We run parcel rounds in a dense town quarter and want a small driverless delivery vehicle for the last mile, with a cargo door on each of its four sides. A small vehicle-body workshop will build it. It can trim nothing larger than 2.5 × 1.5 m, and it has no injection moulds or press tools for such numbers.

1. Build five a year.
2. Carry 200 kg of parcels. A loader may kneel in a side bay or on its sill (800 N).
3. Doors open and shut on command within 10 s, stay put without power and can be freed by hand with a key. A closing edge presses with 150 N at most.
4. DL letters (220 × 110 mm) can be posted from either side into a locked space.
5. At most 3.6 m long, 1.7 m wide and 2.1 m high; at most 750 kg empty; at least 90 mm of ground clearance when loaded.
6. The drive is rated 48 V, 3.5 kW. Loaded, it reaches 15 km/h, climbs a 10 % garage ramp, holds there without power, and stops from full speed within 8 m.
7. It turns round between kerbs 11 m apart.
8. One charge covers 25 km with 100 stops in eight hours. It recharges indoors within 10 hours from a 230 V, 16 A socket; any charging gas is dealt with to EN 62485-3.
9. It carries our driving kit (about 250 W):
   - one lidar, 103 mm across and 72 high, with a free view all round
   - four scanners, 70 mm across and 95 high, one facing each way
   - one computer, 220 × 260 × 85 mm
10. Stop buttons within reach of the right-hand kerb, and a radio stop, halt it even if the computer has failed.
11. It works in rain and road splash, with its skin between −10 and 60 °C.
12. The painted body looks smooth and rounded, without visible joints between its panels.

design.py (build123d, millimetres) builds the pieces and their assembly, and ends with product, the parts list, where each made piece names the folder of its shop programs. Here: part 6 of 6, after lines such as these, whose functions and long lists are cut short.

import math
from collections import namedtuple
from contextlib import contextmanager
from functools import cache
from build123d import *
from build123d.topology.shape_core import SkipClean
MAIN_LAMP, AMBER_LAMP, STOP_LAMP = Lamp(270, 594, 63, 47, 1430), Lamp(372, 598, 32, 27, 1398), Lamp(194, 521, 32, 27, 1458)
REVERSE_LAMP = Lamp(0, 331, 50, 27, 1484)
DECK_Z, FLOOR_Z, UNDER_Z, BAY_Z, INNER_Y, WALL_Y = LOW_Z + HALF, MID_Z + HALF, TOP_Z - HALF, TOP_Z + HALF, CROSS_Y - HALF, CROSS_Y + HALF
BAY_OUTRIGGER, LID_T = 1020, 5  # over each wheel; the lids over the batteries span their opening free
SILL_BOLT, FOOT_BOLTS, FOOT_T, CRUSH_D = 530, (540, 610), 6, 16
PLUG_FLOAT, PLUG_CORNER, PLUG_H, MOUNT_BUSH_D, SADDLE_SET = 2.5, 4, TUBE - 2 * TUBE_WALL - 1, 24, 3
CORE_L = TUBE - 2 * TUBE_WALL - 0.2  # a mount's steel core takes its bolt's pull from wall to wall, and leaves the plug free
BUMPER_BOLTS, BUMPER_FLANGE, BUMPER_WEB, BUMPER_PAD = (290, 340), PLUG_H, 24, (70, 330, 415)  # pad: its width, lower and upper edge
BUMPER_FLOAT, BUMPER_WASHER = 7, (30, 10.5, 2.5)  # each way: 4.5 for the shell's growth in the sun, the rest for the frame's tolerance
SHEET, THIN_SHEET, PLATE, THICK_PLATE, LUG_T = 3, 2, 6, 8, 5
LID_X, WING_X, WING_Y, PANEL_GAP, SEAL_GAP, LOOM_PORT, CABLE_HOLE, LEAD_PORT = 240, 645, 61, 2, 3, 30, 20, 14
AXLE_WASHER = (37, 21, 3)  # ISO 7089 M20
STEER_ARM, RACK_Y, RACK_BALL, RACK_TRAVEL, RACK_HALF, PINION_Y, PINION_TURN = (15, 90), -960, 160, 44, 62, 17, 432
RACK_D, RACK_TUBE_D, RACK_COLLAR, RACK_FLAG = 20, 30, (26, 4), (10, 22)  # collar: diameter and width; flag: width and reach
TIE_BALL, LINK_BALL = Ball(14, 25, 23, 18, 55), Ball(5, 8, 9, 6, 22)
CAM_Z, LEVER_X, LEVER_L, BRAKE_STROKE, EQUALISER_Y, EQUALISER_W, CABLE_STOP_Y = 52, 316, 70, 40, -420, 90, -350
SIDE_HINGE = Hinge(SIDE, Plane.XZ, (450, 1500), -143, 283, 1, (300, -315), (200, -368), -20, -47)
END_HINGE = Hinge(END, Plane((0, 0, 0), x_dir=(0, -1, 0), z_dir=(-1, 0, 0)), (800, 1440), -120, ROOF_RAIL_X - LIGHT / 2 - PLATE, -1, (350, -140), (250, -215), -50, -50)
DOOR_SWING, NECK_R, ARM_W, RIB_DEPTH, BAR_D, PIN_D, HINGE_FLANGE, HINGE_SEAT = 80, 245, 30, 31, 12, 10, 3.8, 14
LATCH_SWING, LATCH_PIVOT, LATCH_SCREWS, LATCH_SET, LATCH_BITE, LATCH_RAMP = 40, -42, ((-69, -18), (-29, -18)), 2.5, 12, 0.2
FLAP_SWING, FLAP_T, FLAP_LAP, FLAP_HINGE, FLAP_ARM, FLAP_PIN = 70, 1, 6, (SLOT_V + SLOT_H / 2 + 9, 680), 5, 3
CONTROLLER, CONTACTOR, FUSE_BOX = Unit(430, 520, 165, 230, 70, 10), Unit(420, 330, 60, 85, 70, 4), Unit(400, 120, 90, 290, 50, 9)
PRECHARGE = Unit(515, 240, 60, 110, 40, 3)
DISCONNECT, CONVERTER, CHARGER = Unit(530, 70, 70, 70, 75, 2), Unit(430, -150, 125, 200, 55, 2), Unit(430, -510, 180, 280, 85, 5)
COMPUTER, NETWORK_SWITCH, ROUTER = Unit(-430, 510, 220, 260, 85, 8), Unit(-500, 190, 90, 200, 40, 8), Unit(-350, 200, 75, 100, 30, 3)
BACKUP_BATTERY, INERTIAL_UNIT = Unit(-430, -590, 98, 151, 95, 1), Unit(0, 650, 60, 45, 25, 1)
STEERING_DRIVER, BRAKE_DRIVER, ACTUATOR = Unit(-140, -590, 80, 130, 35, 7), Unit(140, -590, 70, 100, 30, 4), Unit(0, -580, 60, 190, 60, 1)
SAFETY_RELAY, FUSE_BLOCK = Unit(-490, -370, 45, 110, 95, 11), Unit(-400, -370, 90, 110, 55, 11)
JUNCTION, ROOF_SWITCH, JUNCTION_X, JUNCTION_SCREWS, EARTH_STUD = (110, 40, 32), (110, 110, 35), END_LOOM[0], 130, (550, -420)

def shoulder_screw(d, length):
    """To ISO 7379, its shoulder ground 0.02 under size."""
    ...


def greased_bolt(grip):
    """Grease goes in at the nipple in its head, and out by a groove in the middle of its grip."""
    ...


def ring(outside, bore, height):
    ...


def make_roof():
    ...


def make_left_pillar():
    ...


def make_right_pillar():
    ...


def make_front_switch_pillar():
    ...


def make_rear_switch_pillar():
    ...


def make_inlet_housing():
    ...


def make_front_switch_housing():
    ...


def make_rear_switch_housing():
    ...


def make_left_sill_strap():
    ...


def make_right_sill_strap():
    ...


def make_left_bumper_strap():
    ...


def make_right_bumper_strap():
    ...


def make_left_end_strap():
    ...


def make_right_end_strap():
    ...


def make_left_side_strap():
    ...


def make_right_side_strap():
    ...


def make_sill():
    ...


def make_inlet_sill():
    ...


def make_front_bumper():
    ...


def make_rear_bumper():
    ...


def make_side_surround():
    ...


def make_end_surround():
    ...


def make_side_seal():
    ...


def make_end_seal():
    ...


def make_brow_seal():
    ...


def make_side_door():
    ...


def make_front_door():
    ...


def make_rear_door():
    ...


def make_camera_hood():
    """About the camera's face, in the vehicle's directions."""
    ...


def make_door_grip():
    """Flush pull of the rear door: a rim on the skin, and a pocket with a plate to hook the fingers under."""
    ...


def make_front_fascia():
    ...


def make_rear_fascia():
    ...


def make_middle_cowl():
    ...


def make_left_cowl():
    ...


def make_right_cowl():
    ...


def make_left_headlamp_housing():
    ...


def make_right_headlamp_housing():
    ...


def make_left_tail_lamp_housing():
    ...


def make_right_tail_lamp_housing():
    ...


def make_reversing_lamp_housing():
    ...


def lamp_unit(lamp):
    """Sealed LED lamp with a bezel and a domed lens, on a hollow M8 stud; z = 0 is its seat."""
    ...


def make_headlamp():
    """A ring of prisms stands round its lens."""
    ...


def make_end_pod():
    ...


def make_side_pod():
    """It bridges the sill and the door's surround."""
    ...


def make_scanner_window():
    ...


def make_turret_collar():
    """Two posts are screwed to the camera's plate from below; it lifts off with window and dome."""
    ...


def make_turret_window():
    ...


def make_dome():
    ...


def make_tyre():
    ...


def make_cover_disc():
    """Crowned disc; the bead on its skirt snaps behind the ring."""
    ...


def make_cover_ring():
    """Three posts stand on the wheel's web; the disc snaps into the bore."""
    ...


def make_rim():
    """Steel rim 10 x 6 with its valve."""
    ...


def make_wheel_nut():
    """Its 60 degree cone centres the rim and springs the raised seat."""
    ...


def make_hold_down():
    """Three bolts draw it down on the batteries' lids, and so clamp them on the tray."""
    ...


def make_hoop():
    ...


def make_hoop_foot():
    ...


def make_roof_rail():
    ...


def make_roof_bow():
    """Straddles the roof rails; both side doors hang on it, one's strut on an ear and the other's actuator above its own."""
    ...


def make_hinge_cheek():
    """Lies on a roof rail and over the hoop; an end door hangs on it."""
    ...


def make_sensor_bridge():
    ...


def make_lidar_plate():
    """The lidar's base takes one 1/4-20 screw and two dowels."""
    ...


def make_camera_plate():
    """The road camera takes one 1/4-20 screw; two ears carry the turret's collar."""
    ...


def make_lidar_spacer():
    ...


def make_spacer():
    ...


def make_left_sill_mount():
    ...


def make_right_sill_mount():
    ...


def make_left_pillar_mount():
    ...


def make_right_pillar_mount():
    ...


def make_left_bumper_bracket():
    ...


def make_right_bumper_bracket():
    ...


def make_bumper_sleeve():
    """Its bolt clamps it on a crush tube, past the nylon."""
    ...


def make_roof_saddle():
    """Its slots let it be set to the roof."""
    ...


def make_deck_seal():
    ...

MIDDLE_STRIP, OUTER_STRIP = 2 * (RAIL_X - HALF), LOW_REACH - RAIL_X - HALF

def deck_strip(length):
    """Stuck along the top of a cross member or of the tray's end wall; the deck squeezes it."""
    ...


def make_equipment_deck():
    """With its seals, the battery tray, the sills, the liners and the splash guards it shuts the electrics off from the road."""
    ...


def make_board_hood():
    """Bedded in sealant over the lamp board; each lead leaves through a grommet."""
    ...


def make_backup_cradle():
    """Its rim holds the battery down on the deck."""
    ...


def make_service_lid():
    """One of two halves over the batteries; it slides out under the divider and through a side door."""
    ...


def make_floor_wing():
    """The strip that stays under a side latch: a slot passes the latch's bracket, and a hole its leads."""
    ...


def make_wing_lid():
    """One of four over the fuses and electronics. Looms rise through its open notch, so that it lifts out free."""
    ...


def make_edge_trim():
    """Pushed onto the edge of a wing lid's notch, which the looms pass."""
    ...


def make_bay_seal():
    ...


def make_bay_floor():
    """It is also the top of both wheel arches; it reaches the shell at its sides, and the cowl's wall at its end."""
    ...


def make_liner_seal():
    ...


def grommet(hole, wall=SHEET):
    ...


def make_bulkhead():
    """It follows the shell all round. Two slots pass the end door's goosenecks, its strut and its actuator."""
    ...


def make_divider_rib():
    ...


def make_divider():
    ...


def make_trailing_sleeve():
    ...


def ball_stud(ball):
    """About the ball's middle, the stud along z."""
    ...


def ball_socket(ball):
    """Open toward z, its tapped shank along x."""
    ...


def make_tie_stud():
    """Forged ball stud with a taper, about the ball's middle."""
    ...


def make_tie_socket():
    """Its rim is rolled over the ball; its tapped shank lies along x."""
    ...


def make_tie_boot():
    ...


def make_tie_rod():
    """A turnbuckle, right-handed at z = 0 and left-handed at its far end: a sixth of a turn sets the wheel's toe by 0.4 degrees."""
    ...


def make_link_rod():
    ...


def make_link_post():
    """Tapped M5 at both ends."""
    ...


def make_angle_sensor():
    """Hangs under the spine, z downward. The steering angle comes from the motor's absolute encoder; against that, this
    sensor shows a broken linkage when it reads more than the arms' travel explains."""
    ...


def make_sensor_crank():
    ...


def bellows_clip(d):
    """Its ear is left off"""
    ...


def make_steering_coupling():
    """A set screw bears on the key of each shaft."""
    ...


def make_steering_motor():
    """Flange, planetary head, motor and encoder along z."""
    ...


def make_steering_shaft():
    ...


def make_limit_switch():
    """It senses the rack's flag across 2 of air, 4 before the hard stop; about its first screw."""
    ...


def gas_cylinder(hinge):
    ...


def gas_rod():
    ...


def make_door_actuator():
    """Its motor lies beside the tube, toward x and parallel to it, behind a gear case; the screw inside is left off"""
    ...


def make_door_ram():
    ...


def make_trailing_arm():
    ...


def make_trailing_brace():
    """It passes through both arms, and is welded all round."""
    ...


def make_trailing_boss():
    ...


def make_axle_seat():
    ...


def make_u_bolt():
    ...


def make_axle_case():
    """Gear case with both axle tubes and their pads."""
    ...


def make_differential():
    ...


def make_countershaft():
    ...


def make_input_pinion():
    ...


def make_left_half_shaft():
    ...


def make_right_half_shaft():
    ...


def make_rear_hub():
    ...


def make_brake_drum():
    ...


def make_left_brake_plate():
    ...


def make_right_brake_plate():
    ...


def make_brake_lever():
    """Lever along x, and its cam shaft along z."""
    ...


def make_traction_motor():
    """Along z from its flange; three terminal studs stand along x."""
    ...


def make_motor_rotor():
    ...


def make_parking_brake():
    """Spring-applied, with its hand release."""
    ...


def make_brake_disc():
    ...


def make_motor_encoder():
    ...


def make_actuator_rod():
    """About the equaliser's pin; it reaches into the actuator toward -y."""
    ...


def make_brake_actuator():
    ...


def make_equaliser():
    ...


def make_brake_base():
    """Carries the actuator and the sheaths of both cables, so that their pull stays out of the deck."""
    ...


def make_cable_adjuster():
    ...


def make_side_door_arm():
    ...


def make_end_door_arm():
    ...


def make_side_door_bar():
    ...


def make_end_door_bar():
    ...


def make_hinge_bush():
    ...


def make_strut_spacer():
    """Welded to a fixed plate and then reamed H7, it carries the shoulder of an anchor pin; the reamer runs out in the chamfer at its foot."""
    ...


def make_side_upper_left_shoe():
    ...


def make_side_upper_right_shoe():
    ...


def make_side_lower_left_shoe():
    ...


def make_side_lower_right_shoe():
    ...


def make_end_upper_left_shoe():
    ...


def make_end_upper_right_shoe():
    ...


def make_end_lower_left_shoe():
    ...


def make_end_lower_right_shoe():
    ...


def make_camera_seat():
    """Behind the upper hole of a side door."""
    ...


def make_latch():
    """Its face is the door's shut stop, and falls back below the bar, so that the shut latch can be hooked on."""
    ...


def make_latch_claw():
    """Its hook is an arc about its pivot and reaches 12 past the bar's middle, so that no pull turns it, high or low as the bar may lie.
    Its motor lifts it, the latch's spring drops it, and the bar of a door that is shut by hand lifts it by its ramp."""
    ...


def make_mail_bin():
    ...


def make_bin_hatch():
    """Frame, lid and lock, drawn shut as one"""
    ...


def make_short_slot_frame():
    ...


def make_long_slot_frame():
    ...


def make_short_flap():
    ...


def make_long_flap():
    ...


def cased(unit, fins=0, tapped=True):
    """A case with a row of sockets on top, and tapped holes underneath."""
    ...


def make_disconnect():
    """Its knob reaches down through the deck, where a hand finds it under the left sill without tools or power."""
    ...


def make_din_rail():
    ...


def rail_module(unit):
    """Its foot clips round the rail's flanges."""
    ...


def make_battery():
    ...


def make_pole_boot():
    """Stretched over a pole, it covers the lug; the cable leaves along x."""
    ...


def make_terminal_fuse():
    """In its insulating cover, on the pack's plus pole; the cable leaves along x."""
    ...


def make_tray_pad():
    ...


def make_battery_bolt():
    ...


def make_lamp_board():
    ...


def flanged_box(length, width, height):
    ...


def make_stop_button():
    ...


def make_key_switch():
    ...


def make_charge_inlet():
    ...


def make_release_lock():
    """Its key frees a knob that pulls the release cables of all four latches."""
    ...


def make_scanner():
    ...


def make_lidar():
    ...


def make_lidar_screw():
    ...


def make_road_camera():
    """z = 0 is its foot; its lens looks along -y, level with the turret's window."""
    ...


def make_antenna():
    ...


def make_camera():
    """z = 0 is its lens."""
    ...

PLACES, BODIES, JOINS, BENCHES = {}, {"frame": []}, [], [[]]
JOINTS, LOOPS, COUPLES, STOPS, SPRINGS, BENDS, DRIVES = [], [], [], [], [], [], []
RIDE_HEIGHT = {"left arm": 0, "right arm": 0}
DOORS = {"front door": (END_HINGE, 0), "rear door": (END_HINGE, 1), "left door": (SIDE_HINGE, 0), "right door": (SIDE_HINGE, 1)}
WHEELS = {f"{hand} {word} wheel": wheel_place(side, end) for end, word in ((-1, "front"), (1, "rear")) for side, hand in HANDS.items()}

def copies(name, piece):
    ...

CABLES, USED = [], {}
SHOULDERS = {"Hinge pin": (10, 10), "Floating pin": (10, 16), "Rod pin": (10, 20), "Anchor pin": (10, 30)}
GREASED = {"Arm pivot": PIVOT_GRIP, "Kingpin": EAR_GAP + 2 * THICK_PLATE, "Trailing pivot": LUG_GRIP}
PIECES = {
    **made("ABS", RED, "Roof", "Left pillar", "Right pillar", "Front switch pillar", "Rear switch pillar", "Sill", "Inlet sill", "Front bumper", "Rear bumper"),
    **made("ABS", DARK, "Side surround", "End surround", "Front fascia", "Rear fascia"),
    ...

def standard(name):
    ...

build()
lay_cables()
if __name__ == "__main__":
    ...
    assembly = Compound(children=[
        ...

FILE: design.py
        *copies("Large clip", bellows_clip(RACK_TUBE_D)),  # Large clip
        *copies("Small clip", bellows_clip(RACK_D)),  # Small clip
        *copies("Flange screw", standard("Flange screw")),  # Flange screw
        *copies("Limit switch", make_limit_switch()),  # Limit switch
        *copies("Bracket screw", standard("Bracket screw")),  # Bracket screw
        *copies("Steering coupling", make_steering_coupling()),  # Steering coupling
        *copies("Spacer", make_spacer()),  # Spacer
        *copies("Steering motor", make_steering_motor()),  # Steering motor
        *copies("Steering shaft", make_steering_shaft()),  # Steering shaft
        *copies("Steering motor screw", standard("Steering motor screw")),  # Steering motor screw
        *copies("Set screw", standard("Set screw")),  # Set screw
        *copies("Tie rod", make_tie_rod()),  # Tie rod
        *copies("Tie lock nut", standard("Tie lock nut")),  # Tie lock nut
        *copies("Tie socket", make_tie_socket()),  # Tie socket
        *copies("Tie stud", make_tie_stud()),  # Tie stud
        *copies("Tie boot", make_tie_boot()),  # Tie boot
        *copies("Left-hand tie lock nut", standard("Tie lock nut")),  # Left-hand tie lock nut
        *copies("Left-hand tie socket", make_tie_socket()),  # Left-hand tie socket
        *copies("Left-hand tie stud", make_tie_stud()),  # Left-hand tie stud
        *copies("Left-hand tie boot", make_tie_boot()),  # Left-hand tie boot
        *copies("Lock nut", standard("Lock nut")),  # Lock nut
        *copies("Angle sensor", make_angle_sensor()),  # Angle sensor
        *copies("Sensor crank", make_sensor_crank()),  # Sensor crank
        *copies("Link post", make_link_post()),  # Link post
        *copies("Link rod", make_link_rod()),  # Link rod
        *copies("Link lock nut", standard("Link lock nut")),  # Link lock nut
        *copies("Link socket", ball_socket(LINK_BALL)),  # Link socket
        *copies("Link stud", ball_stud(LINK_BALL)),  # Link stud
        *copies("Trailing arm", make_trailing_arm()),  # Trailing arm
        *copies("Trailing brace", make_trailing_brace()),  # Trailing brace
        *copies("Trailing boss", make_trailing_boss()),  # Trailing boss
        *copies("Trailing sleeve", make_trailing_sleeve()),  # Trailing sleeve
        *copies("Trailing pivot", greased_bolt(GREASED["Trailing pivot"])),  # Trailing pivot
        *copies("Axle seat", make_axle_seat()),  # Axle seat
        *copies("Axle case", make_axle_case()),  # Axle case
        *copies("Differential", make_differential()),  # Differential
        *copies("Countershaft", make_countershaft()),  # Countershaft
        *copies("Input pinion", make_input_pinion()),  # Input pinion
        *copies("Left half shaft", make_left_half_shaft()),  # Left half shaft
        *copies("Left brake plate", make_left_brake_plate()),  # Left brake plate
        *copies("Brake lever", make_brake_lever()),  # Brake lever
        *copies("Right half shaft", make_right_half_shaft()),  # Right half shaft
        *copies("Right brake plate", make_right_brake_plate()),  # Right brake plate
        *copies("U bolt", make_u_bolt()),  # U bolt
        *copies("Traction motor", make_traction_motor()),  # Traction motor
        *copies("Motor rotor", make_motor_rotor()),  # Motor rotor
        *copies("Parking brake", make_parking_brake()),  # Parking brake
        *copies("Brake disc", make_brake_disc()),  # Brake disc
        *copies("Long screw", standard("Long screw")),  # Long screw
        *copies("Motor encoder", make_motor_encoder()),  # Motor encoder
        *copies("Encoder screw", standard("Encoder screw")),  # Encoder screw
        *copies("Rear hub", make_rear_hub()),  # Rear hub
        *copies("Axle washer", ring(*AXLE_WASHER)),  # Axle washer
        *copies("Brake drum", make_brake_drum()),  # Brake drum
        *copies("Equipment deck", make_equipment_deck()),  # Equipment deck
        *copies("Standoff", ring(4.2, 3, 8)),  # Standoff
        *copies("Lamp board", make_lamp_board()),  # Lamp board
        *copies("Board hood", make_board_hood()),  # Board hood
        *copies("Board screw", standard("Board screw")),  # Board screw
        *copies("DIN rail", make_din_rail()),  # DIN rail
        *copies("Sheet screw", standard("Sheet screw")),  # Sheet screw
        *copies("Safety relay", rail_module(SAFETY_RELAY)),  # Safety relay
        *copies("Fuse block", rail_module(FUSE_BLOCK)),  # Fuse block
        *copies("Earth nut", standard("Earth nut")),  # Earth nut
        *copies("Brake base", make_brake_base()),  # Brake base
        *copies("Motor controller", cased(CONTROLLER, fins=5)),  # Motor controller
        *copies("Contactor", cased(CONTACTOR)),  # Contactor
        *copies("Precharge relay", cased(PRECHARGE)),  # Precharge relay
        *copies("Fuse box", cased(FUSE_BOX)),  # Fuse box
        *copies("Disconnect", make_disconnect()),  # Disconnect
        *copies("Converter", cased(CONVERTER, fins=3)),  # Converter
        *copies("Charger", cased(CHARGER, fins=5)),  # Charger
        *copies("Computer", cased(COMPUTER, fins=7)),  # Computer
        *copies("Network switch", cased(NETWORK_SWITCH)),  # Network switch
        *copies("Router", cased(ROUTER)),  # Router
        *copies("Backup battery", cased(BACKUP_BATTERY, tapped=False)),  # Backup battery
        *copies("Backup cradle", make_backup_cradle()),  # Backup cradle
        *copies("Inertial unit", cased(INERTIAL_UNIT)),  # Inertial unit
        *copies("Steering driver", cased(STEERING_DRIVER)),  # Steering driver
        *copies("Brake driver", cased(BRAKE_DRIVER)),  # Brake driver
        *copies("Brake actuator", make_brake_actuator()),  # Brake actuator
        *copies("Actuator rod", make_actuator_rod()),  # Actuator rod
        *copies("Panel screw", standard("Panel screw")),  # Panel screw
        *copies("Equaliser", make_equaliser()),  # Equaliser
        *copies("Hinge pin", shoulder_screw(*SHOULDERS["Hinge pin"])),  # Hinge pin
        *copies("Floating pin", shoulder_screw(*SHOULDERS["Floating pin"])),  # Floating pin
        *copies("Cable adjuster", make_cable_adjuster()),  # Cable adjuster
        *copies("Adjuster nut", standard("Adjuster nut")),  # Adjuster nut
        *copies("Tray pad", make_tray_pad()),  # Tray pad
        *copies("Battery", make_battery()),  # Battery
        *copies("Terminal fuse", make_terminal_fuse()),  # Terminal fuse
        *copies("Pole boot", make_pole_boot()),  # Pole boot
        *copies("Hold down", make_hold_down()),  # Hold down
        *copies("Battery bolt", make_battery_bolt()),  # Battery bolt
        *copies("Small lock nut", standard("Small lock nut")),  # Small lock nut
        *copies("Service lid", make_service_lid()),  # Service lid
        *copies("Bay floor", make_bay_floor()),  # Bay floor
        *copies("Floor wing", make_floor_wing()),  # Floor wing
        *copies("Wing lid", make_wing_lid()),  # Wing lid
        *copies("Edge trim", make_edge_trim()),  # Edge trim
        *copies("Bay seal", make_bay_seal()),  # Bay seal
        *copies("Liner seal", make_liner_seal()),  # Liner seal
        *copies("Deck seal", make_deck_seal()),  # Deck seal
        *copies("Middle strip", deck_strip(MIDDLE_STRIP)),  # Middle strip
        *copies("Outer strip", deck_strip(OUTER_STRIP)),  # Outer strip
        *copies("Loom grommet", grommet(LOOM_PORT)),  # Loom grommet
        *copies("Lead grommet", grommet(LEAD_PORT)),  # Lead grommet
        *copies("Mail bin", make_mail_bin()),  # Mail bin
        *copies("Bin hatch", make_bin_hatch()),  # Bin hatch
        *copies("Left sill mount", make_left_sill_mount()),  # Left sill mount
        *copies("Left pillar mount", make_left_pillar_mount()),  # Left pillar mount
        *copies("Body bolt", standard("Body bolt")),  # Body bolt
        *copies("Right sill mount", make_right_sill_mount()),  # Right sill mount
        *copies("Right pillar mount", make_right_pillar_mount()),  # Right pillar mount
        *copies("Mount bush", ring(MOUNT_BUSH_D, CRUSH_D, PLUG_H)),  # Mount bush
        *copies("Mount core", ring(CRUSH_D, 10.5, CORE_L)),  # Mount core
        *copies("Bumper bush", ring(MOUNT_BUSH_D, CRUSH_D, BUMPER_FLANGE)),  # Bumper bush
        *copies("Bumper sleeve", make_bumper_sleeve()),  # Bumper sleeve
        *copies("Bumper washer", ring(*BUMPER_WASHER)),  # Bumper washer
        *copies("Left bumper bracket", make_left_bumper_bracket()),  # Left bumper bracket
        *copies("Right bumper bracket", make_right_bumper_bracket()),  # Right bumper bracket
        *copies("Bumper bolt", standard("Bumper bolt")),  # Bumper bolt
        *copies("Hoop", make_hoop()),  # Hoop
        *copies("Hoop foot", make_hoop_foot()),  # Hoop foot
        *copies("Roof rail", make_roof_rail()),  # Roof rail
        *copies("Hinge cheek", make_hinge_cheek()),  # Hinge cheek
        *copies("Roof bow", make_roof_bow()),  # Roof bow
        *copies("Sensor bridge", make_sensor_bridge()),  # Sensor bridge
        *copies("Roof switch", flanged_box(*ROOF_SWITCH)),  # Roof switch
        *copies("Door driver", flanged_box(*ROOF_SWITCH)),  # Door driver
        *copies("Bulkhead", make_bulkhead()),  # Bulkhead
        *copies("Stop button", make_stop_button()),  # Stop button
        *copies("Charge inlet", make_charge_inlet()),  # Charge inlet
        *copies("Roof saddle", make_roof_saddle()),  # Roof saddle
        *copies("Saddle bolt", standard("Saddle bolt")),  # Saddle bolt
        *copies("Key switch", make_key_switch()),  # Key switch
        *copies("Release lock", make_release_lock()),  # Release lock
        *copies("Divider", make_divider()),  # Divider
        *copies("Divider rib", make_divider_rib()),  # Divider rib
        *copies("Panel nut", standard("Panel nut")),  # Panel nut
        *copies("Wall grommet", grommet(LOOM_PORT, THIN_SHEET)),  # Wall grommet
        *copies("End door arm", make_end_door_arm()),  # End door arm
        *copies("End door bar", make_end_door_bar()),  # End door bar
        *copies("Hinge bush", make_hinge_bush()),  # Hinge bush
        *copies("End upper left shoe", make_end_upper_left_shoe()),  # End upper left shoe
        *copies("Shoe screw", standard("Shoe screw")),  # Shoe screw
        *copies("End lower left shoe", make_end_lower_left_shoe()),  # End lower left shoe
        *copies("End upper right shoe", make_end_upper_right_shoe()),  # End upper right shoe
        *copies("End lower right shoe", make_end_lower_right_shoe()),  # End lower right shoe
        *copies("Jam nut", standard("Jam nut")),  # Jam nut
        *copies("Stop screw", standard("Stop screw")),  # Stop screw
        *copies("End gas cylinder", gas_cylinder(END_HINGE)),  # End gas cylinder
        *copies("End gas rod", gas_rod()),  # End gas rod
        *copies("Strut spacer", make_strut_spacer()),  # Strut spacer
        *copies("Anchor pin", shoulder_screw(*SHOULDERS["Anchor pin"])),  # Anchor pin
        *copies("Rod pin", shoulder_screw(*SHOULDERS["Rod pin"])),  # Rod pin
        *copies("Door actuator", make_door_actuator()),  # Door actuator
        *copies("Door ram", make_door_ram()),  # Door ram
        *copies("Latch", make_latch()),  # Latch
        *copies("Latch claw", make_latch_claw()),  # Latch claw
        *copies("Side door arm", make_side_door_arm()),  # Side door arm
        *copies("Side door bar", make_side_door_bar()),  # Side door bar
        *copies("Side upper left shoe", make_side_upper_left_shoe()),  # Side upper left shoe
        *copies("Side lower left shoe", make_side_lower_left_shoe()),  # Side lower left shoe
        *copies("Side upper right shoe", make_side_upper_right_shoe()),  # Side upper right shoe
        *copies("Side lower right shoe", make_side_lower_right_shoe()),  # Side lower right shoe
        *copies("Side gas cylinder", gas_cylinder(SIDE_HINGE)),  # Side gas cylinder
        *copies("Side gas rod", gas_rod()),  # Side gas rod
        *copies("Sill", make_sill()),  # Sill
        *copies("Inlet sill", make_inlet_sill()),  # Inlet sill
        *copies("Inlet housing", make_inlet_housing()),  # Inlet housing
        *copies("Left pillar", make_left_pillar()),  # Left pillar
        *copies("Right pillar", make_right_pillar()),  # Right pillar
        *copies("Front switch pillar", make_front_switch_pillar()),  # Front switch pillar
        *copies("Rear switch pillar", make_rear_switch_pillar()),  # Rear switch pillar
        *copies("Front switch housing", make_front_switch_housing()),  # Front switch housing
        *copies("Rear switch housing", make_rear_switch_housing()),  # Rear switch housing
        *copies("Left sill strap", make_left_sill_strap()),  # Left sill strap
        *copies("Left bumper strap", make_left_bumper_strap()),  # Left bumper strap
        *copies("Left end strap", make_left_end_strap()),  # Left end strap
        *copies("Left side strap", make_left_side_strap()),  # Left side strap
        *copies("Right sill strap", make_right_sill_strap()),  # Right sill strap
        *copies("Right bumper strap", make_right_bumper_strap()),  # Right bumper strap
        *copies("Right end strap", make_right_end_strap()),  # Right end strap
        *copies("Right side strap", make_right_side_strap()),  # Right side strap
        *copies("Front bumper", make_front_bumper()),  # Front bumper
        *copies("Rear bumper", make_rear_bumper()),  # Rear bumper
        *copies("Reversing lamp housing", make_reversing_lamp_housing()),  # Reversing lamp housing
        *copies("Reversing lamp", lamp_unit(REVERSE_LAMP)),  # Reversing lamp
        *copies("Lamp nut", standard("Lamp nut")),  # Lamp nut
        *copies("Roof", make_roof()),  # Roof
        *copies("Side surround", make_side_surround()),  # Side surround
        *copies("End surround", make_end_surround()),  # End surround
        *copies("Side seal", make_side_seal()),  # Side seal
        *copies("End seal", make_end_seal()),  # End seal
        *copies("Brow seal", make_brow_seal()),  # Brow seal
        *copies("Middle cowl", make_middle_cowl()),  # Middle cowl
        *copies("Left cowl", make_left_cowl()),  # Left cowl
        *copies("Right cowl", make_right_cowl()),  # Right cowl
        *copies("Side pod", make_side_pod()),  # Side pod
        *copies("Scanner", make_scanner()),  # Scanner
        *copies("Scanner screw", standard("Scanner screw")),  # Scanner screw
        *copies("Scanner window", make_scanner_window()),  # Scanner window
        *copies("Front fascia", make_front_fascia()),  # Front fascia
        *copies("Left headlamp housing", make_left_headlamp_housing()),  # Left headlamp housing
        *copies("Headlamp", make_headlamp()),  # Headlamp
        *copies("Indicator", lamp_unit(AMBER_LAMP)),  # Indicator
        *copies("Right headlamp housing", make_right_headlamp_housing()),  # Right headlamp housing
        *copies("End pod", make_end_pod()),  # End pod
        *copies("Rear fascia", make_rear_fascia()),  # Rear fascia
        *copies("Left tail lamp housing", make_left_tail_lamp_housing()),  # Left tail lamp housing
        *copies("Tail lamp", lamp_unit(MAIN_LAMP)),  # Tail lamp
        *copies("Stop lamp", lamp_unit(STOP_LAMP)),  # Stop lamp
        *copies("Right tail lamp housing", make_right_tail_lamp_housing()),  # Right tail lamp housing
        *copies("Lidar plate", make_lidar_plate()),  # Lidar plate
        *copies("Camera plate", make_camera_plate()),  # Camera plate
        *copies("Road camera", make_road_camera()),  # Road camera
        *copies("Lidar spacer", make_lidar_spacer()),  # Lidar spacer
        *copies("Lidar dowel", standard("Lidar dowel")),  # Lidar dowel
        *copies("Lidar", make_lidar()),  # Lidar
        *copies("Lidar screw", make_lidar_screw()),  # Lidar screw
        *copies("Lidar plate screw", standard("Lidar plate screw")),  # Lidar plate screw
        *copies("Turret collar", make_turret_collar()),  # Turret collar
        *copies("Turret window", make_turret_window()),  # Turret window
        *copies("Antenna", make_antenna()),  # Antenna
        *copies("Dome", make_dome()),  # Dome
        *copies("Collar screw", standard("Collar screw")),  # Collar screw
        *copies("Front door", make_front_door()),  # Front door
        *copies("Camera hood", make_camera_hood()),  # Camera hood
        *copies("Camera", make_camera()),  # Camera
        *copies("Rear door", make_rear_door()),  # Rear door
        *copies("Door grip", make_door_grip()),  # Door grip
        *copies("Side door", make_side_door()),  # Side door
        *copies("Camera seat", make_camera_seat()),  # Camera seat
        *copies("Short slot frame", make_short_slot_frame()),  # Short slot frame
        *copies("Short flap", make_short_flap()),  # Short flap
        *copies("Flap pin", standard("Flap pin")),  # Flap pin
        *copies("Long slot frame", make_long_slot_frame()),  # Long slot frame
        *copies("Long flap", make_long_flap()),  # Long flap
        *copies("Rim", make_rim()),  # Rim
        *copies("Tyre", make_tyre()),  # Tyre
        *copies("Wheel nut", make_wheel_nut()),  # Wheel nut
        *copies("Cover ring", make_cover_ring()),  # Cover ring
        *copies("Cover screw", standard("Cover screw")),  # Cover screw
        *copies("Cover disc", make_cover_disc()),  # Cover disc
    ])
    product = {
        "name": "driverless last-mile delivery vehicle",
        "yearly": 5,
        "pieces": PIECES,
        "bodies": BODIES,
        "joins": JOINS,
        "joints": JOINTS,
        "stops": STOPS,
        "loops": LOOPS,
        "couples": COUPLES,
        "springs": SPRINGS,
        "bends": BENDS,
        "drives": DRIVES,
        "rolls": {"along": [0, -1, 0], "wheels": [[wheel, f"Tyre-{k + 1}"] for k, wheel in enumerate(WHEELS)], "driven_by": "left rear wheel"},
        "tools": [{"on": "Service lid-1", "at": [0, -PANEL_GAP, FLOOR_Z + LID_T], "payload_kg": 200}],
        "carries": [{"on": ["Service lid-1", "Service lid-2", "Floor wing-1", "Floor wing-2", "Wing lid-1", "Wing lid-2", "Wing lid-3", "Wing lid-4", "Bay floor-1", "Bay floor-2"], "newtons": 2000}],
        # 48 V, 80 A rated and 250 A for a minute: six batteries in series, terminal fuse, disconnect, main fuse, contactor, traction controller, and
        #   back over the fuse box's negative bus (25 mm2). The controller feeds the motor's three phases and the spring brake, and reads the encoder.
        # 48 V, 10 A, ahead of the contactor: the key relay feeds the controller's logic, and charges its 10 mF through 47 ohm in 1.5 s.
        #   Only the controller's ready contact lets the contactor close, onto 2.5 V and 70 A at most.
        # 48 V, 25 A, a fused two-core branch each, all ahead of the contactor: steering driver (motor with encoder, two limit switches,
        #   angle sensor), brake driver (actuator), converter and charger.
        # 230 V, 16 A: from the inlet in the right sill, under the floor, to the charger, whose earth goes on to a stud on the deck and to both
        #   floor rails. With mains on its inlet its interlock holds the safety relay open, and it runs the fan, which draws air from over the
        #   batteries out behind the rear guard: 30 m3/h, where EN 62485-3 asks 2 for these cells.
        # 12 V, 50 A: converter and backup battery to the fuse block, which the key switch in the rear right pillar turns on, and from there to
        #   computer, both network switches, router, safety relay, key relay, door driver (20 A: four actuators with their encoders) and lamp
        #   board. The deck's switch has a port for each scanner, the roof's for the lidar, the antenna and each camera; the lamp board switches
        #   lamps and latches. A door moves only while its scanner sees its sweep free. The release lock frees all doors without power, and a
        #   hand then lifts them against the actuators' slip clutches. Each fuse suits its lead: 20 A on 1.5 mm2 for computer and door driver,
        #   10 A on 1 mm2 for the lamp board and the deck's switch, 5 A for the others.
        # Stop: the two buttons outside, the router's radio stop and the computer's watchdog open the safety relay. At once it frees the brake
        #   driver's fail-safe input, which applies both drums without the computer, and takes the enables from the door driver and the traction
        #   controller, so that the spring brake closes too. Then it drops the contactor, and won't reset unless the mirror contact shows it
        #   open. The steering keeps its power. The latches' switches inhibit driving. CAN joins the four drivers.
        # A sheathed cable of several cores is drawn as one, without its plugs and ties
        "cables": CABLES,
        "order": BENCHES[0],

        "show": [
            {"move": {"differential": 360, "rack": -RACK_TRAVEL, **RIDE_HEIGHT}, "seconds": 1.3},
            {"move": {"differential": 720, "rack": 0, **RIDE_HEIGHT}, "seconds": 1.3},
            {"move": {"brake actuator": BRAKE_STROKE, **{name.replace("door", "latch"): LATCH_SWING for name in DOORS}}, "seconds": 0.7},
            {"move": {"left door short flap": FLAP_SWING, "left door long flap": FLAP_SWING}, "seconds": 0.5},
            {"move": {"left door short flap": 0, "left door long flap": 0}, "seconds": 0.4},
            {"move": {name: DOOR_SWING for name in DOORS}, "seconds": 1.5},
            {"move": {name: 0 for name in DOORS}, "seconds": 1.2},
        ],
        "spec": {"grams": 580000, "volts": 48, "watts": 3500},
    }
